Subject: New radio-controlled car that turns into a robot

Hello,

We sell radio-controlled toys to toy shops and want a new lead item for Christmas: a 1:8 racer that stands up as a robot on command. We expect to sell 50,000 a year. Ex-works cost should stay under 30 euros without the handset. That is our existing 27 MHz handset, so the toy must answer it from 10 m away, without a whip aerial.

As a car it must fit our carton: at most 480 mm long, 300 wide and 210 high, and no more than 1.5 kg with cells. As a robot it should stand at least 300 mm tall and be at least 75 mm shorter than the car, so that the whole car is seen to change. The change takes 3 seconds at most, works while driving, and either form holds with the power off. It drives and steers in both forms.

It runs on living-room floors and dry pavement, at 5 km/h or more, and must turn round within 2.5 m. Power is 9 V from ordinary AA cells; rechargeable ones must fit too. Children put cells in backwards, so that must do no harm, and the cells may be reached only with a tool.

Children also lean on toys. As a car it must bear 50 N pressed down on its middle. Arms and head must take a 10 N pull or give way unbroken. It has to pass EN 71-1 and EN 62115, and no gap that closes during the change may admit a child's finger.

Our repair desk needs to replace wheels and electronics with hand tools.

Please send a proposal with your reasons.

Kind regards,
Product manager, toys

The designer's answer:

**What the change has to do**

1. Load cases. The robot must rise above 300 mm and shorten by 75 mm, and still drive and steer. The worst loads are 50 N on the middle of the car, 10 N on head or arms, a finger in the way of the fold, and a stalled drive.

2. Chassis. A rigid frame that tips up on its tail lifts the steered wheels off the floor. A rigid frame with a rising figure never gets shorter. A telescoping frame shortens but lifts nothing; with this torso the robot would reach only 288 mm, and the slides would carry the car's bending. I choose a frame that folds like a scissor jack: two 101 mm beams, joined at the waist by meshing sectors, each turn 50°. The wheelbase goes from 300 to 207 mm, and the waist rises 101 × (sin 58° − sin 8°) = 72 mm.

3. Keeping the wheels upright. A level link under each side of each beam makes a parallelogram, so rear frame, waist and steering housing stay parallel and the kingpins stay vertical. Fins on these links keep the gap to the beam under 5 mm.

**One motor for the whole figure**

4. Separate motors for torso, arms and head would add cost and wiring. Links do it instead. Two 44 mm links from the front beam pull the chest's nose down and stand the torso up by about 70°. Two 130 mm links from the waist turn cranks on the shoulder shaft, so the forearms keep pointing roughly forward. A cam on that shaft turns the head 90° against the torso.

5. Fold torque. Lifting 0.28 kg of torso by up to 0.19 m and 0.27 kg of waist by 0.07 m takes about 0.7 J; over 50° that averages 0.8 N m. I estimate a peak of 1.1 N m, to be tested.

6. Fold gearing. A spur train would run back under load and need a brake. A single-start worm has a lead angle of 5.1°, below the friction angle of brass on nylon (about 8°). The ratio is 26 × 5 × 5 × 40/12 = 2,167. At 22°/s the stroke takes 2.3 s, with the 280 motor near 7,900 rpm.

7. Blocked fold. A spring-loaded dog clutch slips at about 30 N mm, which is 1.8 N m at the beam after losses, or 18 N at the beam's end. The 12-tooth pinion then sees 1,800/20 = 90 N and about 49 MPa, half of the roughly 100 MPa that moist glass-filled nylon bears.

8. Leaning on the car. The waist case rests on the beams with four ledges, so the push bypasses the gears. 25 N at 100 mm against a ledge at 20 mm gives 125 N a beam, or 62 N a ledge. The bare ledge sees 62 × 6.5/(13.5 × 3.2²/6) = about 18 MPa. A push on the canopy must not go through the torso links, so in the car the torso lies on a rib across the waist case, 86 mm behind its hinge. Of 50 N on the middle, the rib takes 50 × 64/86 = 37 N and the hinge the rest. The rib stands 0.1 mm below the torso, while the play in the links' eyes, about 0.2 mm in all, lets the torso sink 0.2 × 86/14.5 = 1.2 mm before they pull. A second rib backs the torso's floor there, and a screw beside each rib ties the halves against 37 × 36/4/11 = about 30 N.

**Driving and steering**

9. Drive. Rolling needs about 16 N × 0.05 × 50 mm = 0.04 N m. A single 10:56 stage would run the wheels near 1,700 rpm and give only about 0.06 N m even at stall. Two stages give 28:1: 0.045 N m running and an estimated 0.29 N m at stall, at 320 rpm on 100 mm tyres, or 6 km/h. The axle is solid, because a differential costs more than some tyre scrub.

10. Steering. A servo with position feedback costs more than a motor that pulls to a stop and a spring that centres. A 130 motor drives the rack through 25:1. It gives about 21.5 N at 1 A and holds 9.7 N at 0.45 A, against a spring of 5.8 N at the centre and 8.4 N at lock. The rack's 7.5 mm travel turns the inner wheel 25° and the outer 20°. A trim slide shifts the spring's centre.

11. Wheel covers. They stand still while the tyres turn, so their guns don't spin with the wheels. The rear ones are screwed to the frame, the front ones to the knuckles.

**Power and wires**

12. Six AA cells lie low in the rear frame, in three rows of two. Each plus pole passes a lip on one or both sides to reach its contact; a reversed cell's flat end stops there. The ribbed door has a captive M3 screw.

13. One 68 × 55 mm board carries the receiver, the controller and three motor bridges. A seven-wire loom loops over the hip and follows the rear beam. Five wires enter the waist through an open notch; two go on to the steering motor. Loops in the wires let the board be lifted out while plugged in. The 480 mm aerial is wound round the board's lid.

**How the pieces are made**

At 50,000 a year and this cost limit, moulding pays for nearly every plastic piece, and shared pieces save tools: one compound gear serves in four places, one motor type in two.

- Frames, case, beams and shells: ABS, moulded as halves or open shells. Frame walls are 2 mm and show shells 1.8, with 1° draft and 0.6° on ribs and bosses.
- Wing and bumper: PP, which bends in a crash.
- Links, sectors, compound and output gears, head cam: PA6-GF30. Gears are gated on the hub, so no tooth is marked.
- Axle gear, clutch pinion, rack, bushes, cranks and detents: acetal, for sliding.
- Rims, knuckles and worm wheel: PA6.
- Tyres: natural rubber, pressed on a loose core.
- Motor pinions and worm: brass, turned; the pinions are then hobbed.
- Shafts: 5 mm hexagon steel, sawn and turned. Hinge pins and stub axles: cold headed.
- Battery contacts: stamped stainless spring steel. Springs: coiled wire.
- Engine blocks, muzzles and nose insert: ABS, chrome plated.
- Bought: motors, switches, plugs, cells, ground pins, clips, screws.

**Order of assembly**

1. Press pinions and worm on the motors.
2. Load the right waist half with pins, sectors, switches, gears, clutch and motor; close it.
3. Build the torso round its hinge pin, with head and cam inside; add canopy and nose.
4. Fit torso and arm links, then the beams from both sides, then the upper arms.
5. Load and close the rear frame, and pin it to the rear beam; add board, lid, tail cover and wing.
6. Build the steering housing and pin it to the front beam.
7. Add level links, forearms, inner covers, wheels and outer covers.
8. Insert the cells, close the door and trim the steering.

For service, the outer cover's screws and one E-clip free each wheel. Wing, tail cover and lid come off to free the board. The fold motor lies deeper: the beams and the torso must come off first.

**Check against the brief**

- Carton: met; about 434 × 272 × 187 mm over bumper, covers and fins.
- Mass: missed; about 1.62 kg estimated with cells. Before release, thinner tyres and show shells must save 0.12 kg, and whatever the finger guards add; how thin they can be has to be worked out and drop-tested.
- Robot height: met; 50 + 86 + 28 + 141 + 55 = about 360 mm.
- Shortening: met, 93 mm.
- Change within 3 s: 2.3 s calculated. While driving: to be tested.
- Holding without power: to be tested, since grease and shaking eat into the worm's margin.
- Driving and steering in both forms: met by the layout.
- Speed: 6 km/h calculated, to be tested on pavement.
- Turning: about 1.9 m between walls calculated; the solid axle will widen it, to be tested.
- Supply of 9 V from AA cells: met by the layout, and rechargeable cells fit. A plus pole only 1 mm high reaches its dimple with less than 0.1 mm to spare, so this is to be tested with many makes.
- Reversed cell: blocked by the lips, which stand at least 0.8 mm beyond the dimples. Tool to open: met by the door's screw.
- 50 N on the car: to be tested; by the sum the ledge has a margin of about two, whether the waist or the canopy takes the push. Without the torso's rest on the waist case, a push on the canopy leaves none, because the torso links then pull the front beam harder against its ledges. By their levers they add 50 × 64/14.5 × 17.2 = 3,800 N mm to the 2,500 there, which makes 158 N and 44 MPa a ledge, about where ABS yields.
- 10 N on arms and head: each arm clicks away at 0.25 N m, under 2 N at the fist; sideways pulls and the head are to be tested.
- Finger gaps: missed. The gaps between beams and level links stay small, but the wedge under the sinking torso and the gaps where the ledges come down on the beams, the waist on the battery box and the forearms on the side steps have no guard; the controller only backs off when the fold's current rises. Before release, guards that a finger can't push in must close them all; their shape, cost and drag on the fold have to be worked out.
- EN 71-1, EN 62115 and answering your 27 MHz handset from 10 m: to be tested. No whip aerial: met.
- Wheels and electronics replaceable with hand tools: met for wheels and board; the fold motor and its switches take long to reach.
- Cost: not costed, so the 30 euros stay open until pieces, moulds and assembly are priced, which is due before release. Shared gears and motors, one fold motor, the solid axle and sensorless steering serve it.

Two more trade-offs. Steering is held at lock with 0.45 A, which leaves 1.3 N to spare, and 0.9 N with the trim fully to one side; 0.4 A falls about 0.2 N short there, but heats the stalled motor a fifth less. A hard push on the standing robot loads the fold teeth more than the motor does, because friction then helps the clutch to hold. It slips only at about 30 × 83.3/0.72 = 3,500 N mm, which puts 174 N and 94 MPa on the 12-tooth pinion, near its strength. Wider fold teeth or a softer clutch must bring this down.

The changes due before release aren't in the model yet: it still lacks the finger guards, and still has the thicker tyres and show shells, and the fold teeth and clutch described above.

design.py (build123d, millimetres) builds the pieces and their assembly, and ends with product, the parts list, where each made piece names the folder of its shop programs. Its other words: bodies: what moves as one, the first standing still; joins: how the copies of a body hold; joints: a tree, each at 0 in the pose drawn; stops: copies that meet at the end of a range; loops: pins that close a linkage; couples: gears, screws, belts and cables; followers: pushed along until they touch; rolls: how it runs on the floor; springs: their two ends; cables: drawn only; order: each copy with the way it comes from, and how far; show: about six seconds of the product at work; along: threaded on before the wire is fixed; window: a spring in windows of both bodies; yearly: how many are made in a year; spec: the ratings, loads, sizes and flows of such a product; drives: what moves each axis. Part 1 of 4:

FILE: design.py
"""Radio-controlled racer, 1:8, that stands up as a robot. It faces -y; +x is its left side."""

import math
from bisect import bisect
from functools import cache
from itertools import accumulate, count

from build123d import *


# Outlines are lists of corners (x, y, radius). Pieces that are drawn from the side have X rearward, Y up and Z to the car's left.
SIDES = LEFT, RIGHT = 1, -1
WALL, SKIN = 2, 1.8  # frames; show shells
DRAFT, RIB_DRAFT = 1, 0.6
PLAY, LEAD_IN = 0.3, 0.3  # between mouldings that move on each other; chamfer of pegs and holes

# Tapping screws 2.6 and their bosses
SCREW_D, PILOT_D, PILOT_DEPTH, CLEAR_D = 2.6, 2.2, 8, 2.9
BOSS_D, WELL_D, WELL_BORE, WELL_SEAT = 6, 8.6, 5.6, 3
PIVOT_D, PIVOT_SHOULDER, LINK_T, LINK_EYE = 6, 8.4, 3, 10
HEX_AF, HEX_FIT, PIN_D, JOURNAL_D = 5, 0.05, 4, 9  # shafts
GEAR_BORE, OUTPUT_BORE, OUTPUT_LAND = 2.1, 3.1, (-7.5, 1.5)  # straight bores on pins of 2 and 3

# Wheels; Z points outward from the tyre's middle
WHEELBASE, TRACK, TYRE_D, TYRE_W = 300, 180, 100, 52
AXLE_Z = TYRE_D / 2
REAR_WIDER, CROWN_R, TYRE_WALL, BEAD_W = 3, (30, 35), 2.5, 4  # on each side; front, rear
RIM_D, RIM_HUB = 65, (-16, 8)  # the beads pass over the core of their mould with less than half their size of stretch
GUARD_GAP, COVER_Z, DOME_D, DOME_H, RING_D = 2.5, 27.5, 70, 13, 65
DOME_R = (DOME_D**2 / 4 + DOME_H**2) / (2 * DOME_H)
FRONT_GUARD, REAR_GUARD, LOUVRE_BAND, GUARD_SWEEP = (0, 86), (0, 106), (132, 164), 27  # degrees up from the rear
REAR_COVER_TURN, KNOB_ANGLE = 22, 66
KNOB_STUD, DOWEL_PLAY = 7, 0.25
GUARD_LUG_R, GUARD_LUG_ANGLES, GUARD_LUG_T, GUARD_LUG_DEEP = 57.5, (7, 14), 2.6, 8
LOUVRES, LOUVRE_R, LOUVRE_W, LOUVRE_RIBS, LOUVRE_REACH = (141, 152.5), 56.3, 5.3, (146.75, 158), 15
FRONT_RING_SCREW, REAR_RING_SCREW = 23.4, 12
BARRELS, BARREL_ANGLE, BARREL_L, BARREL_D, BARREL_Z = [(-26, 3), (-21, -11)], -15, 19, 8.4, 34.5
VENT_RIBS, VENT_RIB_W = [((-5, 15), (21, 16)), ((3, -1), (27, 0))], 8
VENT_RIB_H, RING_FOOT = 2.8, -12  # the front rings are open below
GUN_SCREWS, GUN_PLATE_T = [(12, -14), (-8, 7.3)], 1.5  # the first is under the filler cap
STUB_SPIGOT, STUB_GRIP, HUB_BOSS_Z, HUB_GUSSETS = 16, 7, 11.5, (45, 100, 230, 305)  # at the front, the stub axle carries the hub cover

# Folding chassis: two beams with meshing sectors, each with a level link under it
BEAM_L, BEAM_SLOPE, FOLD = 101, 8, 50  # each beam turns by FOLD, so the chassis folds by 100 degrees
SECTOR_X = 20
HIP_Y = SECTOR_X + BEAM_L * math.cos(math.radians(BEAM_SLOPE))
WAIST_Z = AXLE_Z + BEAM_L * math.sin(math.radians(BEAM_SLOPE))
HIP_IN = WHEELBASE / 2 - HIP_Y
LEVEL_IN, LEVEL_DOWN = 12, 18
LEVEL_FIN = [(-3, 0), (-3, 8.6, 2), (23, 6.2, 20), (68, 6.2, 20), (BEAM_L - 6, 9.6, 5), (BEAM_L + 3, 9.6, 3), (BEAM_L + 3, 0)]  # keeps the gap to the beam under 5, too narrow for a finger
FRAME_W, CASE_W, BEAM_IN, BEAM_OUT = 30, 20, 31, 39  # from the car's middle
BEAM_POSTS = [(58, 5.6), (58, -5.6)]  # the wires run between them
BEAM_END = BEAM_L + 6.8  # it swings clear of the steering's rack
BEAM = [(-9.5, -9, 8.5), (58, -12, 30), (BEAM_END, -7.3, 7), (BEAM_END, 7.3, 7), (58, 12, 30), (-9.5, 9, 8.5)]
STEP, STEP_REACH = (34.5, 49, 6.3, 12.3), 80  # side step of the front beam: from, to, top and bottom below the beam's line
PULL_PIN = 25

# Gears: module, teeth
FINE, PINION, COMPOUND, AXLE_GEAR, OUTPUT = 0.6, 10, 50, 56, 50
WORM_M, WORM_PITCH_D, WORM_L, WORM_WHEEL = 0.8, 9, 14, 26
COARSE, OUTPUT_PINION, SECTOR = 1, 12, 40
BACKLASH, PINION_BACKLASH, CENTRE_PLAY = 0.1, 0.05, 0.1
PINION_L, PINION_BORE, PINION_MOUTH = 6, 1.95, 2.6  # pressed on the motors' knurled 2 mm shafts
FIRST_CENTRES = FINE * (PINION + COMPOUND) / 2 + CENTRE_PLAY / 2
COMPOUND_T, COMPOUND_L, HUB_H, STUB = 4, 11.2, 0.4, 0.8  # the large gears have short teeth, which clear the pinions' roots
CLUTCH_DOGS, DOG_H, DOG_RAMP = 6, 0.8, 30  # they slip at 30 N mm, which is 1.8 N m at the beams
CLUTCH_SPRING = dict(wire=0.7, outer=7.2, active_coils=5, free_length=10.9, fitted_length=8)

# Rear frame, about the rear axle
FRAME_TOP = 54
FRAME = [(-66, -25, 4), (53.5, -25, 8), (53.5, 6, 10), (32, FRAME_TOP, 6), (-41, FRAME_TOP, 5), (-44, 26, 10), (-66, -2, 5)]
FRAME_SCREWS = [(-47, 7), (-15, 23), (34, 21), (45, -16.5)]
TAIL_SCREWS, TAIL_SEAT = [(-1, 27), (11.5, 27)], 32.4
ENGINE_SCREW, ENGINE_PEG, ENGINE_IN, ENGINE_OUT = (-27, 48.3), (-35.5, 48.3), 42, 59.5
DRIVE_PIN = (FINE * (PINION + AXLE_GEAR) / 2 + CENTRE_PLAY, 0)
DRIVE_MOTOR, DRIVE_FACE = (DRIVE_PIN[0] + FIRST_CENTRES, 0), 9
DRIVE_GEAR_Z, AXLE_GEAR_Z = 17.2, (6.5, 12.5)
TUBE_END = TRACK / 2 - COVER_Z - WALL - REAR_WIDER
BUSH_D, BUSH_L = 8, 7
AXLE_CLIP = TRACK / 2 + RIM_HUB[1] + 0.2
BOARD_X, BOARD_W, BOARD_Y, BOARD_T = (-37, 31), 55, 42.2, 1.6
POWER_AT, POWER_PINS = -29, (-4.7, 0, 4.7)
JST_XH = dict(name="XH", amps=3, pitch=2.5, pin=0.64, hole=1, body=(-2.35, 3.4), end=2.45, high=7, plugged=9.8)  # headers, each with its plug in it
JST_VH = dict(name="VH", amps=10, pitch=3.96, pin=1.14, hole=1.7, body=(-3.7, 4.8), end=1.95, high=10.9, plugged=16.5)
SOCKETS = {"Battery": (JST_VH, 2, -25, 16), "Drive": (JST_XH, 3, 24, -16), "Loom": (JST_XH, 7, -17, 0)}  # series, ways, along, across
AERIAL_PAD, AERIAL_FORMER, AERIAL_TURNS = (27, 22), (-20, 20, -11, 29), 3
FRAME_CABLE_WAY = (-55, 12)

# Battery box for six AA cells (IEC HR6, 14.5 x 50.5 at most), about the rear axle
CELL_L, CELL_PITCH, CELL_Z = 50.3, 14.6, -15
BAY_Y, BAY_W, BAY_RIM, BAY_TOP = (-128.3, -18), 24.2, -22.4, -5.6
BAY_FLANGE, BAY_MIDDLE, BAY_CEILING = (-63, -18.3, 27.4), sum(BAY_Y) / 2, BAY_TOP - 1.6
DOOR_SCREW_Y, DOOR_T, DOOR_TONGUE, NUT_Z, RETAINER = -13, 2, 3.6, BAY_RIM + 2.8, (6, 0.6)
DOOR_RIBS_IN, DOOR_RIBS_OUT = 4.3, 2.5
CONTACT_T, CONTACT_H, CONTACT_W, CONTACT_BARB, CONTACT_TAG = 0.2, 14.6, 13.4, 0.2, (2.4, 5)
CONTACT_Y = (BAY_Y[0] + 1.78, BAY_Y[1] - 1.78)
LIP_T, LIP_REACH, DIMPLE_D, DIMPLE_H = 0.9, 4.6, 0.8, 0.24  # a plus pole reaches its dimple between the lips; the flat end of a reversed cell stays on them
GUTTER = (-CELL_PITCH / 2, BAY_Y[0] + 5, -36)  # for the minus lead, on top of the box
WIRE_D, HEAVY_WIRE_D, AERIAL_D, WIRE_PITCH = 1.2, 1.6, 0.9, 1.35  # 26, 22 and 30 AWG

# Tail cover and wing, about the rear axle: height, half width, front, rear
TAIL = [(21, 34.5, -20, 52), (55, 33.6, -19, 41), (60, 27, -17, 36)]
TAIL_RIDGE, TAIL_GROOVE = [(58.5, 15, -15, 31), (74, 8.5, 8, 22)], (2.4, 0.6)
WING_HALF, WING_T, WING_TILT, WING_TAIL = 47, 3, 23, (16, 94)
FIN_SLOPE, FIN_TOE, FIN_ROOT, FIN_KNEE, FIN_TIP, WING_NOSE = 46.5, 14, (45, -28), (70.5, -3), (80, 28), -9
WING_LABEL = (-31, 31, -7, 11)  # a shallow field for a sticker
STRUT_IN, STRUT_T, STRUT_Y, SKIRT_Z = 34.6, 2.2, (-5.5, 15.5), 73

# Waist case, about the point midway between the sectors
CASE = [(9.5, -40, 6), (11.5, -23.5, 3), (17, -15, 3), (50, -15, 6), (60.5, -5, 6), (60.5, 10, 6), (44, 25, 6), (-30, 25, 8), (-57, 20, 5), (-63.6, -4, 14), (-61, -36, 8), (-40, -40, 14)]
CASE_SCREWS = [(-22, 16), (22, 16), (52, 5), (-52.6, -26.6)]
WORM_Y, FOLD_FACE = -25.5, -14
WHEEL_AT = (-(WORM_PITCH_D + WORM_M * WORM_WHEEL) / 2 - CENTRE_PLAY, WORM_Y)
WHEEL_TO_COMPOUND = 166.5
SECTOR_Z, CLUTCH_Z, FOLD_GEAR_Z, OUTPUT_SEAT = (-17.5, -9.7), (-3, 2, 12), 11.4, -13.6  # clutch: seat of the spring, dogs, top of the pinion
OUTPUT_Z, SECTOR_HUB, SECTOR_ENDS = (0.6, 6.6), -4, (-CASE_W - 0.1, 1)  # the sectors' spigots run in both halves of the case
REAR_SECTOR_ARC = (162, 243)  # its upper end is the stop of the robot
LEDGE, LEDGE_T, LEDGE_OUT, LEDGE_GUSSET = (13.5, 27), 3.2, 35, 7.5  # along each beam; as a car, the case rests on the beams with its four ledges
LIMIT_R, LIMIT_ANGLE, LIMIT_PRESS = 15, 35, 1.5
ARM_LINK_PIVOT, LOOM_NOTCH, WIRE_CLIP = (-52, 16), (39, 47.5), -9

# Torso, about its hinge
TORSO_PIVOT, TORSO_TILT, TORSO_PITCH = (-64, 28), 5, 70
SHOULDER, SHOULDER_SWING, CRANK_R, CRANK_ANGLE = (133, 0), 60, 19.5, -65
PULL_PIVOT = (-17, -4.5)
TORSO = [(-21.5, -9, 3.5), (2, -5, 10), (116, -5, 4), (116, 18, 4), (46, 16, 20), (14, 8, 20), (-3, 6, 4), (-6.5, -0.3, 2), (-21.5, -0.3, 3.5)]
TORSO_W, DRUM_W, DRUM_R, SHROUD_W = 20, 26, 25, 40
TORSO_SCREWS = [(47, 6), (86, 6), (124, -14)]
CANOPY_SCREWS, NOSE_SCREW, SHELF = [(32, 23.6), (93, 24)], (-14, -0.3), (-2.2, -0.1)
ARM_LINK_Z, ARM_IN, ARM_SHAFT_GROOVE = 27, 33.6, 44
ARM_JOURNAL_D, DETENT_Z, DETENT_R, DETENT_DEPTH = 30, (35.3, 38.3, 42.6), 13.8, 0.9  # each arm clicks out of its place at 0.25 N m
CANOPY = [(-13, 18, 16), (4, 28, 22), (22, 34.5, 29), (46, 38.5, 38.5), (72, 39.5, 45), (96, 37.5, 46), (120, 33, 43)]  # along, half width, height
CANOPY_FULL, CANOPY_ENDS, CANOPY_RAKE = 1.7, (-9, 117), 42
COLLAR = [(62, 40, 44), (80, 40, 46.5), (98, 38.5, 47), (121, 34.5, 44)]
COLLAR_FULL, COLLAR_PLAN = 2, [(66, 11.5, 1), (123, 11.5), (123, 45), (91, 45), (91, 30.5, 8), (82, 22.5, 25)]
COLLAR_POCKET = [(84, 14, 1), (123, 14), (123, 45), (95, 45), (95, 28.5, 6)]
CANOPY_VENTS = [[(48, 11, 0.5), (62, 17, 20), (72, 29, 10), (70, 35.5, 0.8), (65, 34, 1), (62, 26, 20)], [(68, 14.2, 0.5), (86, 22, 20), (92.4, 31, 6), (91.5, 35, 0.4), (87, 29.5, 12), (78, 23, 20)]]
CANOPY_SLIT = ((28, 3.4), (88, 7.4))  # its lower edge
NOSE = [(-29, 11.5, 20), (-20, 15.5, 23), (-9, 20.5, 24.5), (4, 21, 24.5), (16, 20, 24.5)]
NOSE_FRONT, NOSE_RAKE, INSERT_W, INSERT_Z = -27, 28, 15, (4, 17.7)
INSERT_T, INSERT_PEG, INSERT_SLATS = 1.6, (0, 7.5), (6, 8.4, 10.8, 13.2)
BEZEL_W, BEZEL_H, NOSE_BAND, NOSE_BAND_H = 1.7, 0.9, 7, 0.8

# Head, about its neck pivot: along, bottom, top, half width
NECK = (145, 1)
HEAD = [(-48, 31, 45, 8), (-41, 17, 44.5, 17), (-30, 10, 43, 21.5), (-12, 7, 40.5, 23), (6, 7, 36.5, 22), (18, 9, 32, 18), (27, 13, 26, 10)]
EAR_VENT = [(-8, 27, 0.8), (5, 23, 0.8), (1, 32, 0.8)]
HEAD_SCREW = (-22, 26)
CAM_R, CAM_ANGLE, CAM_PIN_D, NECK_W = 33, 35, 4, 9

# Arms, about the shoulder
ARM_DRUM = [(ARM_IN, 18.5), (44, 18.5), (50, 12)]  # from the car's middle, radius
ARM_BEND, ARM_BEND_R, ARM_D, ARM_SWEEP = (37, -31), 31.5, 18, (72, -42)
ARM_SEAT, ELBOW_ANGLES, ARM_SCREWS = 9.5, (-8, -36), [(42.8, 9.6), (42.8, -9.6)]
FOREARM = [(-141, -5, -13, -42, -46, 67), (-88, -7, -17, -53, -58, 77), (-52, -11, -19, -59, -64, 81), (-8, -23, -27, -65, -69, 75)]  # along, top, two creases, bottom, outside
FOREARM_SEAM, FOREARM_ENDS, FOREARM_SCREWS = 50, (-138, -ARM_SEAT - 0.5), [(-105, -29), (-28, -40)]
FOREARM_SEAT = 57  # of the screws' heads
SCOOP = (-89, -41, -49, -24)

# Steering housing, about the front axle
KINGPIN_D, STEER_PIN_D = 4.4, 4.4
KINGPIN_X, KNUCKLE_H, STEER_ARM, STEER_LOCK, RACK_TRAVEL = 60, 10.7, (-10, 20), (25, 20), 7.5  # lock: inner and outer wheel
HOUSING = [(-22.5, -28, 5), (22.5, -28, 5), (FRAME_W, 14, 8), (FRAME_W, 49, 5), (-FRAME_W, 49, 5), (-FRAME_W, 14, 8)]
UNDER_Z, FLOOR_Z, EAVES_Z, ROOF_Z = -22.4, -20, 11, 24.5
HOUSING_SCREWS, DECK_SCREWS, BUMPER_SCREWS = [(-13, -15), (-15, 39), (15, 39)], [(0, -2), (0, 36)], [(-20, -32.2), (20, -32.2)]
STEER_GEAR_X, STEER_FACE, STEER_GEAR_Y, RACK_GEAR_Y = -9, 2.6, 6.6, 13.4  # two compound gears, 25 : 1; the second is in line with the motor
STEER_MOTOR_X = STEER_GEAR_X + FIRST_CENTRES
STEER_PIN_Y, RACK_PIN_Y = 4.5, 11.6
RACK_Y, RACK_Z, RACK_STOP_Y = (17.8, 23.2), -7.4, (10, 14)
SPRING_Z, SPRING_WINDOW, LUG_T, GUIDE_PIN = -10.2, 12, 2, (3, 55)  # the window reaches so far each way
CENTRING_SPRING = dict(wire=0.5, outer=5, active_coils=20, free_length=40.5, fitted_length=2 * SPRING_WINDOW)  # 5.8 N at the centre, 8.4 N at lock
TRIM, TRIM_SCREW_X, TRIM_KNOB_X = 1.2, 0, 12
WISHBONE_RIBS, WISHBONE_DEEP = (-11.8, STEER_FACE + 0.9), 3  # where the upper wishbones' ribs go on across the cover; their lower edge
WIRE_FORKS, STEERING_SOCKET = (24, (12, 26.5), 11), (8, 5.4, 20)  # across, along, height; width, height, length
DECK = [(-19, -21, 3), (19, -21, 3), (22, 50, 3), (-22, 50, 3)]
DECK_TOP, DECK_HUMP, DECK_APRON, DECK_RIBS = 30, 35, 16, [((3, -3), (5, 42)), ((11.5, -2), (17, 45))]
BLADE = [(0, -43, -16, 15), (14, -43, -16, 15), (28, -45, -15, 15), (42, -51.5, -10, 14), (60, -60, 0, 12.5), (77, -66, 12, 11.5), (91, -68.5, 21.5, 10), (100, -69, 28.5, 7.5), (104, -69, 31.5, 4)]  # across, along, height, chord
BUMPER_TREADS = [(-45.6, -12.6), (-42, -9.8)]
BLADE_T, BUMPER_W, BUMPER_TOP, BUMPER_HUMP, SKID_Y = 4.2, 24, -3, 9, -53

# Bought motors: can, flats, body, end cap, terminals, shaft, boss, boss height
MOTOR_280 = dict(d=24.2, flats=18.3, body=30.8, cap=6, tabs=3.5, shaft=10, boss=8, boss_h=2)
MOTOR_130 = dict(d=20.1, flats=15.1, body=25, cap=5, tabs=3, shaft=8, boss=6.1, boss_h=1.6)
# Long-stroke end switch, about its two posts: it trips after 0.8 and may be pressed by 2.1
LIMIT_FREE, LIMIT_STROKE, LIMIT_PX, LIMIT_POSTS, LIMIT_POST_D, LIMIT_PITCH, LIMIT_T = 7.2, 2.1, -2.85, 4.15, 2.6, 4.07, 5.3


def tan(degrees):
    return math.tan(math.radians(degrees))


def polar(r, degrees, about=(0, 0)):
    return about[0] + r * math.cos(math.radians(degrees)), about[1] + r * math.sin(math.radians(degrees))


def heading(a, b):
    return math.degrees(math.atan2(b[1] - a[1], b[0] - a[0]))


def turned(point, degrees, about=(0, 0)):
    """A point of a frame that is turned by that angle and has its origin at about."""
    return polar(math.hypot(*point), heading((0, 0), point) + degrees, about)


def meet(a, reach_a, b, reach_b):
    """The point at those distances from a and b, right of the line from a to b."""
    span = math.dist(a, b)
    return polar(reach_a, heading(a, b) - math.degrees(math.acos((reach_a**2 + span**2 - reach_b**2) / (2 * reach_a * span))), a)


FRONT_SECTOR_AT, REAR_SECTOR_AT = (-SECTOR_X, 0), (SECTOR_X, 0)
COMPOUND_AT = polar(FIRST_CENTRES, WHEEL_TO_COMPOUND, WHEEL_AT)
OUTPUT_AT = meet(FRONT_SECTOR_AT, COARSE * (OUTPUT_PINION + SECTOR) / 2 + CENTRE_PLAY, COMPOUND_AT, FIRST_CENTRES)
CLUTCH_SPRING_Z = CLUTCH_Z[0] - CLUTCH_SPRING["fitted_length"]
CAM_PIN = polar(CAM_R, CAM_ANGLE, (SHOULDER[0] - NECK[0], SHOULDER[1] - NECK[1]))  # about the neck
CRANK_PIN = turned(polar(CRANK_R, CRANK_ANGLE, SHOULDER), TORSO_TILT, TORSO_PIVOT)  # about the waist
PULL_TOP, PULL_FOOT = turned(PULL_PIVOT, TORSO_TILT, TORSO_PIVOT), polar(PULL_PIN, 180 + BEAM_SLOPE, FRONT_SECTOR_AT)
ELBOW_SCREWS = [polar(ARM_BEND_R, a, ARM_BEND) for a in ELBOW_ANGLES]


# ---- Features that the mouldings share


def outline(corners, z, inset=0.0):
    """The closed line through the corners at height z, moved inward by inset."""
    if sum(a[0] * b[1] - a[1] * b[0] for a, b in zip(corners, corners[1:] + corners[:1])) < 0:
        corners = corners[::-1]
    points, arcs = [Vector(c[0], c[1], z) for c in corners], []
    for k, corner in enumerate(corners):
        come, go = (points[k] - points[k - 1]).normalized(), (points[(k + 1) % len(points)] - points[k]).normalized()
        inward = Vector(-come.Y - go.Y, come.X + go.X)
        tip, way = points[k] + inward * inset / (1 + come.dot(go)), math.copysign(1, come.cross(go).Z)
        radius = max(corner[2] - way * inset, 0.3) if len(corner) > 2 and corner[2] else 0
        half = math.acos(min(come.dot(go), 1)) / 2
        arcs.append((tip - come * radius * math.tan(half), tip + inward.normalized() * way * radius * (1 / math.cos(half) - 1), tip + go * radius * math.tan(half)))
    edges = []
    for arc, following in zip(arcs, arcs[1:] + arcs[:1]):
        if (arc[0] - arc[2]).length > 1e-6:
            edges.append(Edge.make_three_point_arc(*arc))
        if (arc[2] - following[0]).length > 1e-6:
            edges.append(Edge.make_line(arc[2], following[0]))
    return Wire(edges)


def slab(corners, z0, z1, inset=0.0, draft=DRAFT):
    """The outline extruded from z0 to z1; it narrows toward z1 by the draft."""
    if not draft:
        return Solid.extrude(Face(outline(corners, z0, inset)), (0, 0, z1 - z0))
    return Solid.make_loft([outline(corners, z0, inset), outline(corners, z1, inset + abs(z1 - z0) * tan(draft))], True)


def cone(at, d, z0, z1, draft=RIB_DRAFT):
    """A round post or hole of diameter d at z0; it narrows toward z1 by the draft."""
    plane, high = Plane((at[0], at[1], z0), x_dir=(1, 0, 0), z_dir=(0, 0, z1 - z0)), abs(z1 - z0)
    return Solid.make_cone(d / 2, d / 2 - high * tan(draft), high, plane) if draft else Solid.make_cylinder(d / 2, high, plane)


def rod(at, d, z0, z1):
    return cone(at, d, z0, z1, 0)


def post(at, d, tip, root):
    return cone(at, d, tip, root, -RIB_DRAFT)


def lead_in(at, d, mouth, floor):
    """The countersink of a hole."""
    return cone(at, d + 2 * LEAD_IN, mouth, mouth + math.copysign(2 * LEAD_IN, floor - mouth), 45)


def pilot(at, mouth, floor):
    return cone(at, PILOT_D, mouth, floor).fuse(lead_in(at, PILOT_D, mouth, floor))


def bore(at, d, seat, mouth):
    """A drafted hole that has its size at the seat, and a countersink."""
    return post(at, d, seat, mouth).fuse(lead_in(at, d + 2 * abs(mouth - seat) * tan(RIB_DRAFT), mouth, seat))


def pin_bore(d, end, mouth):
    """The straight bore of a gear, formed by a ground core pin, and its countersink."""
    return rod((0, 0), d, end, mouth).fuse(lead_in((0, 0), d, mouth, end))


def peg(at, d, tip, root, draft=0):
    """A round peg that has its size at its chamfered tip."""
    neck = tip + math.copysign(LEAD_IN, root - tip)
    return cone(at, d, neck, root, -draft).fuse(cone(at, d, neck, tip, 45))


def rect(x0, x1, y0, y1, r=0):
    return [(x0, y0, r), (x1, y0, r), (x1, y1, r), (x0, y1, r)]


def flipped(corners, s, axis=0):
    return [tuple(s * v if k == axis else v for k, v in enumerate(c)) for c in corners]


def strip(a, b, width, ends=False):
    """Corners of a bar from a to b; with ends it is rounded about these points."""
    way, r = heading(a, b), width / 2 * ends
    a, b = polar(-r, way, a), polar(r, way, b)
    return [(*polar(s * width / 2, way + 90, p), r) for p, s in ((a, -1), (b, -1), (b, 1), (a, 1))]


def wedge(a0, a1, reach, about=(0, 0)):
    """Corners of a fan between two angles."""
    return [about, *(polar(reach, a0 + (a1 - a0) * k / 3, about) for k in range(4))]


def block(x0, x1, y0, y1, z0, z1):
    return slab(rect(x0, x1, y0, y1), z0, z1, draft=0)


def rib(a, b, tip, root, thick=1.2):
    return slab(strip(a, b, thick), tip, root, draft=-RIB_DRAFT)


def hexagon(at, across, z0, z1, turn=0, draft=0):
    return slab([polar(across / math.sqrt(3), turn + 60 * k, at) for k in range(6)], z0, z1, draft=draft)


def socket(seat, mouth, turn=0):
    """The hole for a hexagon shaft: it fits at the seat and widens toward the mouth."""
    return hexagon((0, 0), HEX_AF + HEX_FIT, seat, mouth, turn, -RIB_DRAFT)


def socket_mouth(seat, mouth, turn=0):
    """The chamfer that leads the shaft into such a socket."""
    across = HEX_AF + HEX_FIT + 2 * abs(mouth - seat) * tan(RIB_DRAFT) + 2 * LEAD_IN
    return hexagon((0, 0), across, mouth, mouth + math.copysign(2 * LEAD_IN, seat - mouth), turn, 45)


def spun(corners, angle=360):
    """An outline of (radius, z) turned about Z."""
    return Solid.revolve(Plane.XZ * Face(outline(corners, 0)), angle, Axis.Z)


def along_x(solid):
    """Lays a solid that was drawn from the side into a piece that is drawn from above."""
    return Plane.YZ.location * solid


def along_y(solid):
    """Lays a solid that was drawn as (x, z), with its Z forward, into a piece that is drawn from above."""
    return Plane.XZ.location * solid


def softened(solid, z, radius):
    return solid.fillet(radius, [e for e in solid.edges() if abs(e.position_at(0).Z - z) + abs(e.position_at(0.5).Z - z) < 1e-4])


def dish(corners, rim, floor, wall=0.0, edge=3):
    """The outside of a half shell, or with wall the room in it."""
    floor -= math.copysign(wall, floor - rim)
    return softened(slab(corners, rim, floor, wall), floor, edge - wall)


def grow(*solids):
    add(list(solids))


def carve(*solids):
    add(list(solids), mode=Mode.SUBTRACT)


def screw_bosses(places, outside):
    """Bosses of a left half: they stand 1 mm into the wells of the right half; long ones are cored from outside."""
    grow(*(post(at, BOSS_D, -1, outside - 1) for at in places))
    carve(*(pilot(at, -1, PILOT_DEPTH + 1) for at in places), *(cone(at, 3.6, outside, PILOT_DEPTH + 1) for at in places))


def screw_wells(places, outside):
    """Wells of a right half, with a seat for the boss."""
    grow(*(post(at, WELL_D, 0, outside + 0.5) for at in places))
    carve(*(rod(at, BOSS_D + 0.2, 0, -1) for at in places), *(post(at, WELL_BORE, -WELL_SEAT, outside) for at in places), *(rod(at, CLEAR_D, 0, -WELL_SEAT) for at in places))


def screwed_together(places, side, width):
    screw_bosses(places, width) if side == LEFT else screw_wells(places, -width)


def pivot(at, wall, link, side=LEFT, shoulder=PIVOT_SHOULDER):
    """The stud of a link's eye, from the wall to the link's inner face and through it; and its pilot hole."""
    tip = link + LINK_T + PLAY
    stud = peg(at, PIVOT_D - 0.05, side * tip, side * (wall - 1), RIB_DRAFT).fuse(post(at, shoulder, side * (link - 0.1), side * (wall - 1)))
    return stud, pilot(at, side * tip, side * min(tip - 7, wall - 0.5))


def gear_face(module, teeth, z, turn=0, backlash=BACKLASH, between=None):
    """Involute teeth of 20 degrees, one of them at the angle turn; with between, only the teeth within those angles."""
    pitch = module * teeth / 2
    base, root, tip = pitch * math.cos(math.radians(20)), pitch - 1.25 * module, pitch + module * (STUB if teeth > 30 else 1)
    involute = lambda r: math.degrees(math.tan(math.acos(base / r)) - math.acos(base / r))
    half = lambda r: 90 / teeth - math.degrees(backlash / 2 / pitch) + involute(pitch) - involute(max(r, base))
    low, at = max(base, root), lambda r, a: Vector(*polar(r, a), z)
    middles = [turn + 360 * k / teeth for k in range(-teeth, 2 * teeth)]
    middles = [a for a in middles if between[0] <= a <= between[1]] if between else middles[teeth : 2 * teeth]
    edges = []
    for k, a in enumerate(middles):
        for way in (-1, 1):
            edges.append(Edge.make_three_point_arc(*(at(r, a + way * half(r)) for r in (low, (2 * low + tip) / 3, tip))))
            if low > root:
                edges.append(Edge.make_line(at(root, a + way * half(low)), at(low, a + way * half(low))))
        edges.append(Edge.make_line(at(tip, a - half(tip)), at(tip, a + half(tip))))
        start, end = a + half(low), a + ((middles[(k + 1) % len(middles)] - a) % 360) - half(low)
        edges.append(Edge.make_line(at(root, start), at(root, end)))
    return Face(Wire(edges))


def toothed(module, teeth, z0, z1, **how):
    return Solid.extrude(gear_face(module, teeth, z0, **how), (0, 0, z1 - z0))


def meshing(a, teeth_a, turn_a, b, teeth_b):
    """The turn of the gear at b whose teeth stand in the gaps of the gear at a."""
    line = heading(a, b)
    return (line + 180 + (line - turn_a) * teeth_a / teeth_b + 180 / teeth_b) % (360 / teeth_b)


def pocket(inner, outer, face, floor):
    """A drafted ring-shaped pocket that cores a wheel out."""
    lean = abs(floor - face) * tan(DRAFT)
    return spun([(inner, face), (outer, face), (outer - lean, floor), (inner + lean, floor)])


# ---- Sculpted shells: smooth lofts along X through rows (x, y0, y1, height), each the upper half of a rounded section


def section(x, y0, y1, high, full, slope):
    y, half, lean = (y0 + y1) / 2, (y1 - y0) / 2, slope * high
    turns = [k * math.pi / 400 for k in range(401)]
    rise = [math.sin(t) ** (2 / full) if 0 < k < 400 else 0 for k, t in enumerate(turns)]
    fine = [Vector(x, y + (half - lean * r) * math.copysign(abs(math.cos(t)) ** (2 / full), math.cos(t)), high * r) for t, r in zip(turns, rise)]
    run = [0, *accumulate((b - a).length for a, b in zip(fine, fine[1:]))]
    spots = [(bisect(run, s := run[-1] * k / 12) - 1, s) for k in range(1, 12)]
    points = [fine[0], *(fine[i] + (fine[i + 1] - fine[i]) * ((s - run[i]) / (run[i + 1] - run[i])) for i, s in spots), fine[-1]]
    ways = [Vector(0, -lean, way * high).normalized() * (run[-1] / 12) for way in (1, -1)]
    arch = Edge.make_spline(points, ways, parameters=list(range(13)), scale=False)
    return Wire([arch, Edge.make_line(points[-1], points[0])])


def sculpted(rows, full, wall=0.0):
    """The shell's outside, or with wall the room in it, which reaches a little below the rim."""
    wires = []
    for k, (x, y0, y1, high) in enumerate(rows):
        a, b = rows[max(k - 1, 0)], rows[min(k + 1, len(rows) - 1)]
        off = [wall * math.hypot(1, (b[i] - a[i]) / (b[0] - a[0])) for i in (1, 2, 3)]
        sunk = 0.5 * bool(wall)
        wires.append(Pos(0, 0, -sunk) * section(x, y0 + off[0], y1 - off[1], high - off[2] + sunk, full, tan(2)))
    return Solid.make_loft(wires)


def centred(rows):
    return [(x, -half, half, high) for x, half, high in rows]


def between_ends(x0, x1, lean0=DRAFT, lean1=DRAFT, high=100):
    """All that lies between two end faces, which lean inward as they rise."""
    return along_y(slab([(x0 - tan(lean0), -1), (x1 + tan(lean1), -1), (x1 - high * tan(lean1), high), (x0 + high * tan(lean0), high)], -100, 100, draft=0))


def handed(part, side):
    """A left piece as it is, or its mirror image in the XY plane for the right side."""
    return part if side == LEFT else mirror(part, Plane.XY)


# ---- Wheels and their standing covers


def crown(rear, off, z0, z1):
    """The tyre's round crown, grown by off, from z0 to z1."""
    at = lambda z: (TYRE_D / 2 - CROWN_R[rear] + math.sqrt((CROWN_R[rear] + off) ** 2 - z**2), 0, z)
    edges = [Edge.make_three_point_arc(at(z0), at((z0 + z1) / 2), at(z1)), *Wire.make_polygon([at(z1), (0, 0, z1), (0, 0, z0), at(z0)], False).edges()]
    return Solid.revolve(Face(Wire(edges)), 360, Axis.Z).rotate(Axis.Z, 250)


def dome(off=0.0, base=COVER_Z):
    """The hub cover's dome, grown by off."""
    centre, radius = COVER_Z + DOME_H - DOME_R, DOME_R + off
    at = lambda z: (math.sqrt(radius**2 - (z - centre) ** 2), 0, z)
    top = (0, 0, centre + radius)
    edges = [Edge.make_three_point_arc(at(base), at((base + top[2]) / 2), top), *Wire.make_polygon([top, (0, 0, base), at(base)], False).edges()]
    return Solid.revolve(Face(Wire(edges)), 360, Axis.Z).rotate(Axis.Z, 250)


def tyre_room(rear, further=0):
    """The hollow of a tyre and the opening of its beads, which are stretched on the rim by 2 %."""
    side = TYRE_W / 2 + REAR_WIDER * rear
    return crown(rear, -TYRE_WALL, BEAD_W - side, side - BEAD_W).fuse(rod((0, 0), RIM_D - 1.4, -side - further, side + further).rotate(Axis.Z, 250))


def make_tyre(rear):
    side = TYRE_W / 2 + REAR_WIDER * rear
    with BuildPart() as tyre:
        grow(crown(rear, 0, -side, side))
        carve(tyre_room(rear))
    return tyre.part


def make_rim(rear):
    r, end, lean = RIM_D / 2, TYRE_W / 2 + REAR_WIDER * rear - 0.5, TYRE_W / 2 * tan(DRAFT)
    with BuildPart() as rim:
        grow(spun([(0, -1), (r - 1.6, -1), (r - 1.6 + lean, -end), (r, -end), (r + lean, 0), (r, end), (r - 1.6 + lean, end), (r - 1.6, 1), (0, 1)]))
        grow(*(post((0, 0), 9, z, 0) for z in RIM_HUB))
        for way in (1, -1):  # shoulders for the beads
            grow(*(rib(polar(r - 0.5, a), polar(r + 2, a), way * (end + 0.4 - BEAD_W), 0) for a in range(30, 390, 60)))
        grow(*(rib(polar(3.6, a), polar(r - 1, a), -8, 0) for a in range(30, 390, 60)))
        carve(socket(*RIM_HUB) if rear else bore((0, 0), PIN_D + 0.15, *RIM_HUB))
    return rim.part


def guard(rear, angles, sweep=1.5, off=0.0, reach=19):
    """Half of a mudguard, from its seam over the tyre's crown to the cover; its ends are swept back."""
    side = COVER_Z + REAR_WIDER * rear
    # the seam over the crown lets both halves leave their moulds
    shell = crown(rear, GUARD_GAP + SKIN + off, 0, reach if off else side + WALL).cut(crown(rear, GUARD_GAP + bool(off), -1, side))
    return shell & slab(wedge(*angles, 100), -0.5, 35, draft=sweep)


def guard_lugs(rear):
    return [polar(GUARD_LUG_R, (REAR_GUARD if rear else FRONT_GUARD)[0] + a) for a in GUARD_LUG_ANGLES]


def guards(rear, lug):
    """Mudguard with its screw lug; at the rear also the louvred band."""
    a, b = guard_lugs(rear)
    way, within = heading(a, b), crown(rear, GUARD_GAP + 0.5, -1, COVER_Z)
    grow(guard(rear, REAR_GUARD) if rear else guard(rear, FRONT_GUARD, GUARD_SWEEP))
    grow(slab([(*polar(4.2, way - 135, a), 3), (*polar(4.2, way - 45, b), 3), polar(7, way + 65, b), polar(7, way + 115, a)], 0, lug).cut(within))
    if rear:
        grow(guard(rear, LOUVRE_BAND), guard(rear, (LOUVRE_BAND[0] + 2.5, LOUVRE_BAND[1] - 2.5), off=1.4))
        grow(*(guard(rear, (a - 2.2, a + 2.2), off=2.4, reach=LOUVRE_REACH) for a in LOUVRE_RIBS))
        carve(*(post(polar(LOUVRE_R, a), LOUVRE_W, 0, 25) for a in LOUVRES))
        grow(cone(guard_screws(rear)[1], LOUVRE_W + 0.7, 0, lug))  # a screw in the lower louvre ties the band's halves


def guard_screws(rear):
    return [guard_lugs(rear)[0], *([polar(LOUVRE_R, LOUVRES[1])] if rear else [])]


def cover_turn(rear, side=LEFT):
    """The rear covers stand further out than the front ones, and their guns point further down."""
    return Pos(0, 0, side * REAR_WIDER * rear) * Rot(0, 0, REAR_COVER_TURN * rear)


def cover_windows():
    guns = [Pos(at) * Rot(0, 0, BARREL_ANGLE) * slab(rect(-3, BARREL_L + 0.3, -BARREL_D / 2 - 0.6, BARREL_D / 2 + 0.6, 2.5), COVER_Z, 45, draft=-1) for at in BARRELS]
    return guns + [slab(vent_rib(*line), COVER_Z, 45, -0.2, -1) for line in VENT_RIBS]


def vent_rib(a, b):
    return [(x, y, 2) for x, y, _ in strip(a, b, VENT_RIB_W)]


@cache
def make_outer_cover(rear, side):
    turn = cover_turn(rear)
    with BuildPart() as cover:
        grow(turn * dome())
        guards(rear, GUARD_LUG_T)
        if rear:  # half-round stud for the knob
            grow(Rot(0, 0, KNOB_ANGLE) * along_x(rod((0, 0), KNOB_STUD, TYRE_D / 2 + GUARD_GAP + 0.5, TYRE_D / 2 + 8)) & block(-80, 80, -80, 80, 0, 10))
        grow(peg(guard_lugs(rear)[1], PILOT_D - DOWEL_PLAY, -2.5, 0), turn * cone(GUN_SCREWS[0], 7, COVER_Z + 5.3, COVER_Z + 11, 5))  # dowel, filler cap
        carve(turn * dome(-SKIN, COVER_Z - 1))
        grow(*(turn * (post(at, 5.2, COVER_Z + GUN_PLATE_T, COVER_Z + 15) & dome(-SKIN / 2)) for at in GUN_SCREWS))
        carve(*(turn * window for window in cover_windows()))
        carve(*(turn * pilot(at, COVER_Z + GUN_PLATE_T, COVER_Z + 9) for at in GUN_SCREWS), *(rod(at, CLEAR_D, -1, GUARD_LUG_T) for at in guard_screws(rear)))
    return handed(cover.part, side)


@cache
def make_inner_cover(rear, side):
    spacing = REAR_RING_SCREW if rear else FRONT_RING_SCREW
    with BuildPart() as cover:
        grow(cover_turn(rear) * spun([(0, COVER_Z), (RING_D / 2, COVER_Z), (RING_D / 2 - 1.2, COVER_Z + WALL, 1.5), (0, COVER_Z + WALL)]))
        guards(rear, GUARD_LUG_DEEP)
        opening = [rod((0, 0), BUSH_D + 4.6, 20, 35)] if rear else [slab(rect(-19, 19, -24.5, 24.5, 12), 20, 35, draft=0), block(-35, 35, -35, RING_FOOT, 20, 35)]
        carve(*opening, *(rod((x, 0), CLEAR_D, 20, 35) for x in (spacing, -spacing)), *(pilot(at, 0, GUARD_LUG_DEEP - 1.5) for at in (guard_lugs(rear)[1], *guard_screws(rear))))
    return handed(cover.part, -side)


def barrel(front, wall=0.0):
    r = BARREL_D / 2 - wall
    arch = [(-r - 0.15, COVER_Z - wall), (r + 0.15, COVER_Z - wall), (r, BARREL_Z + r, r - 0.05), (-r, BARREL_Z + r, r - 0.05)]
    return Pos(front) * Rot(0, 0, BARREL_ANGLE) * (along_x(slab(arch, -1, BARREL_L + 1, draft=0)) & Pos(0, 0, COVER_Z - 1) * between_ends(wall * 2, BARREL_L - 1.2 - wall, high=20))


def muzzle_place(front, side=LEFT):
    return Pos(*front, side * BARREL_Z) * Rot(0, 0, BARREL_ANGLE) * Pos(0.14, 0, 0) * Rot(0, side * DRAFT - 90, 0)


def vent_bead(a, b, wall=0.0):
    """A half-round rib that follows the dome from a to b, or with wall the room in it."""
    way = heading(a, b)
    aside, half = turned(a, -way)[1], VENT_RIB_W / 2 + 1 - wall
    radius = math.sqrt(DOME_R**2 - aside**2) + VENT_RIB_H - wall
    wheel = spun([(0, -half), (radius, -half, half - 0.1), (radius, half, half - 0.1), (0, half)]).rotate(Axis.Z, -90)
    return (Rot(0, 0, way) * Pos(0, aside, COVER_Z + DOME_H - DOME_R) * along_y(wheel)) & slab(vent_rib(a, b), COVER_Z - bool(wall), 46, wall)


@cache
def make_gun_cluster(side):
    with BuildPart() as guns:
        grow(cone((0, 0), 61, COVER_Z, COVER_Z + GUN_PLATE_T, 30), *(barrel(at) for at in BARRELS))
        grow(*(vent_bead(*line) for line in VENT_RIBS))
        carve(*(barrel(at, 1.3) for at in BARRELS), *(vent_bead(*line, 1.3) for line in VENT_RIBS))
        taper = cone((0, 0), 25, COVER_Z + 1, HUB_BOSS_Z + 1, 32)
        grow(post((0, 0), 7.4, HUB_BOSS_Z, COVER_Z + 1), *(rib(polar(2.8, a), polar(11.5, a), HUB_BOSS_Z, COVER_Z + 1, 1) & taper for a in HUB_GUSSETS))
        carve(*(rod(at, CLEAR_D, COVER_Z, 35) for at in GUN_SCREWS), *(muzzle_place(at) * rod((0, 0), 3, 1, -3.5) for at in BARRELS))
        floor = RIM_HUB[1] + PLAY + PIN_HEAD[1] + STUB_SPIGOT
        carve(rod((0, 0), PIN_D - 0.06, floor, floor - STUB_GRIP), bore((0, 0), PIN_D - 0.06, floor - STUB_GRIP, HUB_BOSS_Z))  # its straight end grips the stub axle's knurl
    return handed(guns.part, side)


def make_muzzle():
    with BuildPart() as muzzle:
        grow(spun([(0, -3), (1.2, -3), (1.47, -2.7), (1.47, 0), (3.2, 0), (3.1, 2.2, 1.2), (0, 2.2)]))
    return muzzle.part


def make_knob():
    """It is cemented to the outer cover only, and comes off with it."""
    r = KNOB_STUD / 2 + 0.1
    seat = [(0.1, -r), (0.1, r), (-r, r, r - 0.1), (-r, -r, r - 0.1)]
    with BuildPart() as knob:
        grow(spun([(0, 0), (10, 0), (7.4, 9.5, 8), (0, 9.5)]))
        carve(spun([(0, 0), (8.4, 0), (6.3, 7.6, 6.2), (0, 7.6)]))
        grow(slab(seat, 0.5, 7.6, -1.1, -RIB_DRAFT))  # half-round socket
        carve(slab(seat, 0.5, 7.6, draft=RIB_DRAFT))
    return knob.part


# ---- Rear frame, battery box, tail and wing


def frame_ways(side):
    """Notches along the seam: for the battery box, for the loom with its plug, and for the board and its lid."""
    bay = slab(rect(FRAME[0][0] - 5, DOOR_SCREW_Y + DOOR_TONGUE + 5.6, -30, BAY_TOP + 0.8), 0, side * (BAY_W + 0.2))
    (x, y), top = FRAME_CABLE_WAY, rect(BOARD_X[0] - 0.5, BOARD_X[1] + 0.5, BOARD_Y + BOARD_T + 2, FRAME_TOP + 2)
    return [bay, slab(rect(x - 4, x + 4, y - 3, y + 3, 1), 0, side * 10.5), slab(top, 0, side * (BOARD_W / 2 + PLAY), draft=RIB_DRAFT)]


@cache
def make_rear_frame(side):
    floor, out, hip, level = side * (FRAME_W - 1), side * FRAME_W, (-HIP_IN, 0), (-HIP_IN - LEVEL_IN, -LEVEL_DOWN)
    rings = [(x, 0) for x in (REAR_RING_SCREW, -REAR_RING_SCREW)]
    rail = side * (BAY_W + 0.3)
    stud, hole = pivot(level, FRAME_W, BEAM_IN, side)
    with BuildPart() as frame:
        grow(dish(FRAME, 0, out))
        carve(dish(FRAME, 0, out, WALL))
        # axle tube with the seats of the bush and the inner wheel cover
        grow(post((0, 0), 13, side * TUBE_END, floor), *(post(at, BOSS_D, side * TUBE_END, floor) for at in rings), rib(*rings, side * (TUBE_END - 1), floor, 1.4))
        # collar that keeps the axle gear in its place; on the left it is open toward the compound gear
        face = AXLE_GEAR_Z[side == LEFT] + side * PLAY
        collar = post((0, 0), 10.4, face, floor)
        grow(collar & slab(wedge(52, 308, 20), face, floor, draft=-RIB_DRAFT) if side == LEFT else collar)
        carve(cone((0, 0), BUSH_D + 0.3, side * TUBE_END, out), post((0, 0), 6.8, out, face))
        carve(*(pilot(at, side * TUBE_END, side * 45) for at in rings), *(post(at, 3, side * (TUBE_END - PILOT_DEPTH), side * 26) for at in rings))
        # hip, level link, tail and engine block
        grow(post(hip, 8, side * 25, floor), stud, post(level, BOSS_D, side * 26, floor), post(ENGINE_SCREW, WELL_D, side * ENGINE_IN, floor))
        grow(post(ENGINE_PEG, 4, side * ENGINE_IN, floor), peg(ENGINE_PEG, 2.6, side * (ENGINE_IN + 3), side * ENGINE_IN))
        grow(*(post(at, BOSS_D, side * z, floor) for at in TAIL_SCREWS for z in (23, TAIL_SEAT)))
        carve(bore(hip, PIN_D + 0.15, out, side * 25), hole, *(pilot(at, side * TAIL_SEAT, side * 22) for at in TAIL_SCREWS))
        carve(rod(ENGINE_SCREW, CLEAR_D, floor, side * ENGINE_IN), post(ENGINE_SCREW, 5.3, side * (ENGINE_IN - WALL), side * 27))
        # groove for the battery box and ledge for the board
        grow(rib((FRAME[0][0] + 1.5, BAY_RIM + 2.7), (BAY_FLANGE[1] + 1.4, BAY_RIM + 2.7), rail, floor), rib((BAY_FLANGE[1] + 0.8, -24), (BAY_FLANGE[1] + 0.8, BAY_RIM + 2.7), rail, floor))
        grow(block(BOARD_X[0] - 1.4, BOARD_X[1] + 1.4, BOARD_Y - 1.2, BOARD_Y, side * 25.5, floor))
        grow(*(block(x, x + 1.2, BOARD_Y - 1, BOARD_Y + BOARD_T + 1, side * 25.5, floor) for x in (BOARD_X[0] - 1.4, BOARD_X[1] + 0.2)))
        # seats of the drive
        if side == LEFT:
            grow(post(DRIVE_PIN, 4.4, DRIVE_GEAR_Z + 0.2, floor), post(DRIVE_MOTOR, 11.2, DRIVE_FACE + 0.1, floor))
            carve(post(DRIVE_PIN, 2.02, 24.2, 16), cone(DRIVE_MOTOR, MOTOR_280["boss"] + 0.12, DRIVE_FACE, FRAME_W - WALL), lead_in(DRIVE_MOTOR, MOTOR_280["boss"] + 0.12, DRIVE_FACE + 0.1, FRAME_W))
            carve(post(DRIVE_PIN, FINE * (COMPOUND + 2 * STUB) + 0.7, DRIVE_GEAR_Z + 1, DRIVE_FACE) & rod(DRIVE_MOTOR, 13, 0, FRAME_W))  # room for the compound gear; the seat still reaches round the boss
        else:
            back = DRIVE_FACE - MOTOR_280["body"]
            flat = DRIVE_MOTOR[0] - MOTOR_280["flats"] / 2 - 0.85
            grow(post(DRIVE_PIN, 4.6, DRIVE_GEAR_Z - COMPOUND_L - 0.2, floor), post(DRIVE_MOTOR, 11.2, back, floor), rib((flat, -7), (flat, 7), -2, floor))
            carve(post(DRIVE_PIN, 2.02, -2, AXLE_GEAR_Z[0]), cone(DRIVE_PIN, 2.9, out, -3.5), cone(DRIVE_MOTOR, MOTOR_280["boss"] + 0.12, back, WALL - FRAME_W))
        screwed_together(FRAME_SCREWS, side, FRAME_W)
        carve(block(*BAY_FLANGE[:2], BAY_RIM - 0.1, BAY_RIM + SKIN + 0.1, 0, side * (BAY_FLANGE[2] + 0.1)), *frame_ways(side))
        grow(post((DOOR_SCREW_Y, NUT_Z + 4.8), 4, side * 1.9, floor))  # keeps the door's nut in its pocket
    return frame.part


def make_board_lid():
    """It lies in the top of the frame, under the tail cover, and holds the board on its ledges. The aerial is wound round its rim."""
    half, under, top = BOARD_W / 2, FRAME_TOP - WALL, TAIL[2][0] - SKIN - 0.1
    with BuildPart() as lid:
        grow(slab(rect(-half, half, *BOARD_X, 1), under, FRAME_TOP), slab(rect(*AERIAL_FORMER, 6), FRAME_TOP, top, draft=RIB_DRAFT))
        carve(slab(rect(*AERIAL_FORMER, 6), FRAME_TOP, top, 1.2, -RIB_DRAFT))
        grow(*(rib((s * (half - 0.9), BOARD_X[0] + 2), (s * (half - 0.9), BOARD_X[1] - 2), BOARD_Y + BOARD_T + 0.05, under + 0.5) for s in SIDES))
        carve(block(-2, 2, POWER_AT - 4.5, POWER_AT + 4.5, under, FRAME_TOP))  # slot of the power switch
        carve(block(AERIAL_PAD[1] - 1.2, AERIAL_PAD[1] + 1.2, AERIAL_PAD[0] - 3, BOARD_X[1], under, FRAME_TOP))  # notch for the aerial
    return lid.part


@cache
def make_engine_block(side):
    body = [(-56, 37, 3), (-42, 37, 3), (-36, 42, 3), (-20, 42, 3), (-20, 63.5, 3), (-56, 64.5, 3)]
    grille, lump = rect(-51, -24.6, 46.6, 59, 1), (-46, 61.5)
    with BuildPart() as engine:
        grow(softened(slab(body, ENGINE_IN, ENGINE_OUT, draft=4), ENGINE_OUT, 1.5), softened(cone(lump, 19, ENGINE_IN, ENGINE_IN + 10, 4), ENGINE_IN + 10, 3))
        grow(slab(grille, ENGINE_OUT - 0.2, ENGINE_OUT + 0.7, -1.4, 10))  # frame of the grille
        carve(slab(body, ENGINE_IN, ENGINE_OUT - 2.4, 1.6, 4), cone(lump, 15.8, ENGINE_IN, ENGINE_IN + 8, 4), slab(grille, ENGINE_OUT + 0.7, ENGINE_OUT - 0.8, draft=5))
        carve(slab(strip(polar(8.8, 138, lump), polar(12, 138, lump), 2.6), ENGINE_IN + 1.6, ENGINE_IN + 10, draft=-5))  # intake
        grow(*(block(x - 0.6, x + 0.6, 46.1, 59.5, ENGINE_OUT - 1, ENGINE_OUT - 0.1) for x in range(-48, -25, 3)))
        grow(*(post(at, 5.4, ENGINE_IN, ENGINE_OUT - 2) for at in (ENGINE_SCREW, ENGINE_PEG)))
        carve(pilot(ENGINE_SCREW, ENGINE_IN, ENGINE_OUT - 2.4), cone(ENGINE_PEG, 2.8, ENGINE_IN, ENGINE_OUT - 2.4))
    return handed(engine.part, side)


def tiers(rows, wall=0.0):
    """A faceted hood through rows (height, half width, front, rear), or the room in it."""
    return Solid.make_loft([outline(rect(-half, half, front, rear, 4), z - wall * min(k, 1) * (k / (len(rows) - 1)) ** 2, wall) for k, (z, half, front, rear) in enumerate(rows)], True)

def frame_way():
    return slab(rect(-FRAME_W - 0.8, FRAME_W + 0.8, TAIL[0][2] - 5, TAIL[0][2] + 6), TAIL[0][0], FRAME_TOP + 0.3)


def make_tail_cover():
    with BuildPart() as tail:
        grow(tiers(TAIL), tiers(TAIL_RIDGE))
        carve(tiers(TAIL, SKIN), tiers([(TAIL_RIDGE[0][0] - 1, *TAIL_RIDGE[0][1:]), TAIL_RIDGE[1]], 2.2), frame_way())
        wide, deep = TAIL_GROOVE
        carve(block(-wide / 2, wide / 2, -20, TAIL_RIDGE[1][3] - 3, TAIL[2][0], 80).cut(Pos(0, 0, -deep) * tiers(TAIL_RIDGE)))  # along the ridge
        carve(*(along_x(rod(at, CLEAR_D, -40, 40)) for at in TAIL_SCREWS))
    return tail.part


def wing_band(low, high):
    """What lies between two depths under the top faces of the wing and its fins, which toe out toward the front."""
    ends = []
    for y in (-44, 46):
        half, top = WING_HALF + (WING_TAIL[0] - y) * tan(FIN_TOE), WING_TAIL[1] + (y - WING_TAIL[0]) * tan(WING_TILT)
        line = lambda down: [(s * x, y, top + z) for s in (-1, 1) for x, z in [(120, (120 - half) * tan(FIN_SLOPE) - down * 1.5), (half + down * 0.5 / tan(FIN_SLOPE), -down)][::-s]]
        ends.append(Wire.make_polygon(line(low) + line(high)[::-1]))
    return Solid.make_loft(ends, True)


def make_wing():
    half = [(WING_HALF - 7, WING_NOSE, 4), (*FIN_ROOT, 1), (FIN_ROOT[0] + 12, FIN_ROOT[1] + 13, 20), (*FIN_KNEE, 10), (FIN_TIP[0] + 1, FIN_TIP[1] + 1.5, 0.8), (WING_HALF + 4, WING_TAIL[0], 4)]
    with BuildPart() as wing:
        grow(wing_band(0, WING_T) & slab(half + [(-x, y, r) for x, y, r in half[::-1]], 65, 145, -0.5, RIB_DRAFT))
        for s in (LEFT, RIGHT):
            x = s * (STRUT_IN + STRUT_T / 2)
            grow(rib((x, STRUT_Y[0]), (x, STRUT_Y[1]), TAIL[0][0], 100, STRUT_T) & wing_band(1, 90))
            grow(rib((s * WING_HALF, FIN_ROOT[1] + 5), (s * WING_HALF, WING_TAIL[0]), SKIRT_Z, 100, SKIN) & wing_band(1, 90))  # end plate
        carve(wing_band(-1, 0.4) & slab(rect(*WING_LABEL, 2), 65, 110, draft=0))
        carve(*(along_x(rod(at, CLEAR_D, -45, 45)) for at in TAIL_SCREWS))
    return wing.part


def tongue_slot():
    return block(-10, 10, BAY_Y[0] - DOOR_TONGUE, BAY_Y[0] + 3, BAY_RIM - DOOR_T - 0.3, BAY_RIM)


def contact_guides(y, faces, posts, foot=BAY_RIM + 1):
    """Posts between the rows and at the walls, with lips that hold the contacts' edges; faces: the ways along the bay in which the plate at y is free."""
    root, inner, side = BAY_CEILING + 0.5, CELL_PITCH / 2 - LIP_REACH, CELL_PITCH + CONTACT_W / 2 + 0.1
    guides = [(x, 1, x - inner, x + inner, foot) for x in posts] + [(s * (side + 0.8), 1.6, s * (CELL_PITCH + LIP_REACH), s * (BAY_W - 1), BAY_RIM + 1) for s in (1, -1)]
    for x, thick, a, b, tip in guides:
        lip = CONTACT_T / 2 + (root - tip) * tan(RIB_DRAFT) + LIP_T / 2  # the slot closes on the plate at its root
        grow(rib(*((x, y + s * (lip if s in faces else 0.8)) for s in (1, -1)), tip, root, thick), *(rib((a, y + s * lip), (b, y + s * lip), tip, root, LIP_T) for s in faces))


def make_battery_box():
    """Each cell has its own place between two contacts."""
    plan, lug, (x, y0, y1) = rect(-BAY_W, BAY_W, *BAY_Y, 1.9), (0, DOOR_SCREW_Y), GUTTER
    with BuildPart() as box:
        grow(slab(plan, BAY_RIM, BAY_TOP, draft=RIB_DRAFT), block(-BAY_FLANGE[2], BAY_FLANGE[2], *BAY_FLANGE[:2], BAY_RIM, BAY_RIM + SKIN))
        grow(slab(rect(-4.8, 4.8, BAY_Y[1] - 1, DOOR_SCREW_Y + 4.8, 1), BAY_RIM, NUT_Z + 2.4))
        grow(*(slab(rect(-13, 13, BAY_Y[0] + 1.6 - DOOR_TONGUE, BAY_Y[0] + 1.6), BAY_RIM, BAY_RIM + z) for z in (2, -DOOR_T - 2.3)))  # hoop for the door's tongue
        carve(slab(plan, BAY_RIM, BAY_CEILING, 1.6, RIB_DRAFT), tongue_slot())
        carve(rod(lug, 3.3, -30, 0), hexagon(lug, 5.65, NUT_Z, NUT_Z + 3), rod(lug, RETAINER[0] + 0.6, BAY_RIM, BAY_RIM + RETAINER[1] + 0.2))
        contact_guides(CONTACT_Y[0] + CONTACT_T / 2, [1], [-CELL_PITCH / 2])
        contact_guides(CONTACT_Y[1] - CONTACT_T / 2, [-1], [CELL_PITCH / 2])
        contact_guides(BAY_MIDDLE, [1, -1], [-CELL_PITCH / 2, CELL_PITCH / 2], BAY_RIM + DOOR_RIBS_IN + PLAY)
        grow(*(rib((CELL_PITCH / 2, BAY_MIDDLE + s * 5), (CELL_PITCH / 2, BAY_MIDDLE + s * 42), BAY_RIM + 11.6, BAY_CEILING + 0.5, 1) for s in (1, -1)))
        grow(block(x - 2.3, x + 2.3, y0 - 1.3, y1 + 1.3, BAY_TOP - 3.2, BAY_CEILING + 0.5))
        carve(block(x - 1, x + 1, y0, y1, BAY_TOP - 1.9, BAY_TOP))
        carve(*(block(x - 1.5, x + 1.5, y - 0.25, y + 0.25, BAY_CEILING - 0.1, 0) for x, y in battery_tags()))
    return box.part


def battery_tags():
    """Where the solder tags of minus and plus stand out of the box."""
    return [(-CELL_PITCH, CONTACT_Y[0] + CONTACT_T / 2), (CELL_PITCH, CONTACT_Y[1] - CONTACT_T / 2)]


def make_battery_door():
    """Ribbed on both faces, so that it can't be bowed out of its hoop."""
    front, rear = BAY_Y[0] + SKIN, BAY_Y[1]
    with BuildPart() as door:
        with BuildSketch():
            Polygon(*rect(-BAY_W, BAY_W, front, rear), align=None)
            Polygon(*rect(-9.7, 9.7, BAY_Y[0] + 1.6 - DOOR_TONGUE, front + 1), align=None)
            with Locations((0, DOOR_SCREW_Y - 2)):
                SlotOverall(13.6, 9.6, rotation=90)
            with Locations((0, DOOR_SCREW_Y)):
                Circle(1.6, mode=Mode.SUBTRACT)
        extrude(amount=-DOOR_T)
        grow(*(rib((s * CELL_PITCH / 2, front + 3), (s * CELL_PITCH / 2, rear - DOOR_TONGUE - 4), DOOR_RIBS_IN, -1) for s in (1, -1)))
        grow(*(rib((s * x, front + 2), (s * x, rear - 1), -DOOR_T - DOOR_RIBS_OUT, -1) for s in (1, -1) for x in (4.2, 13, BAY_W - 2)))
    return door.part


CONTACT_LEAF = dict(root=1.2, length=9.6, angle=17, radius=1, slot=0.6)  # a leaf takes up a cell of 49.5 to 50.5
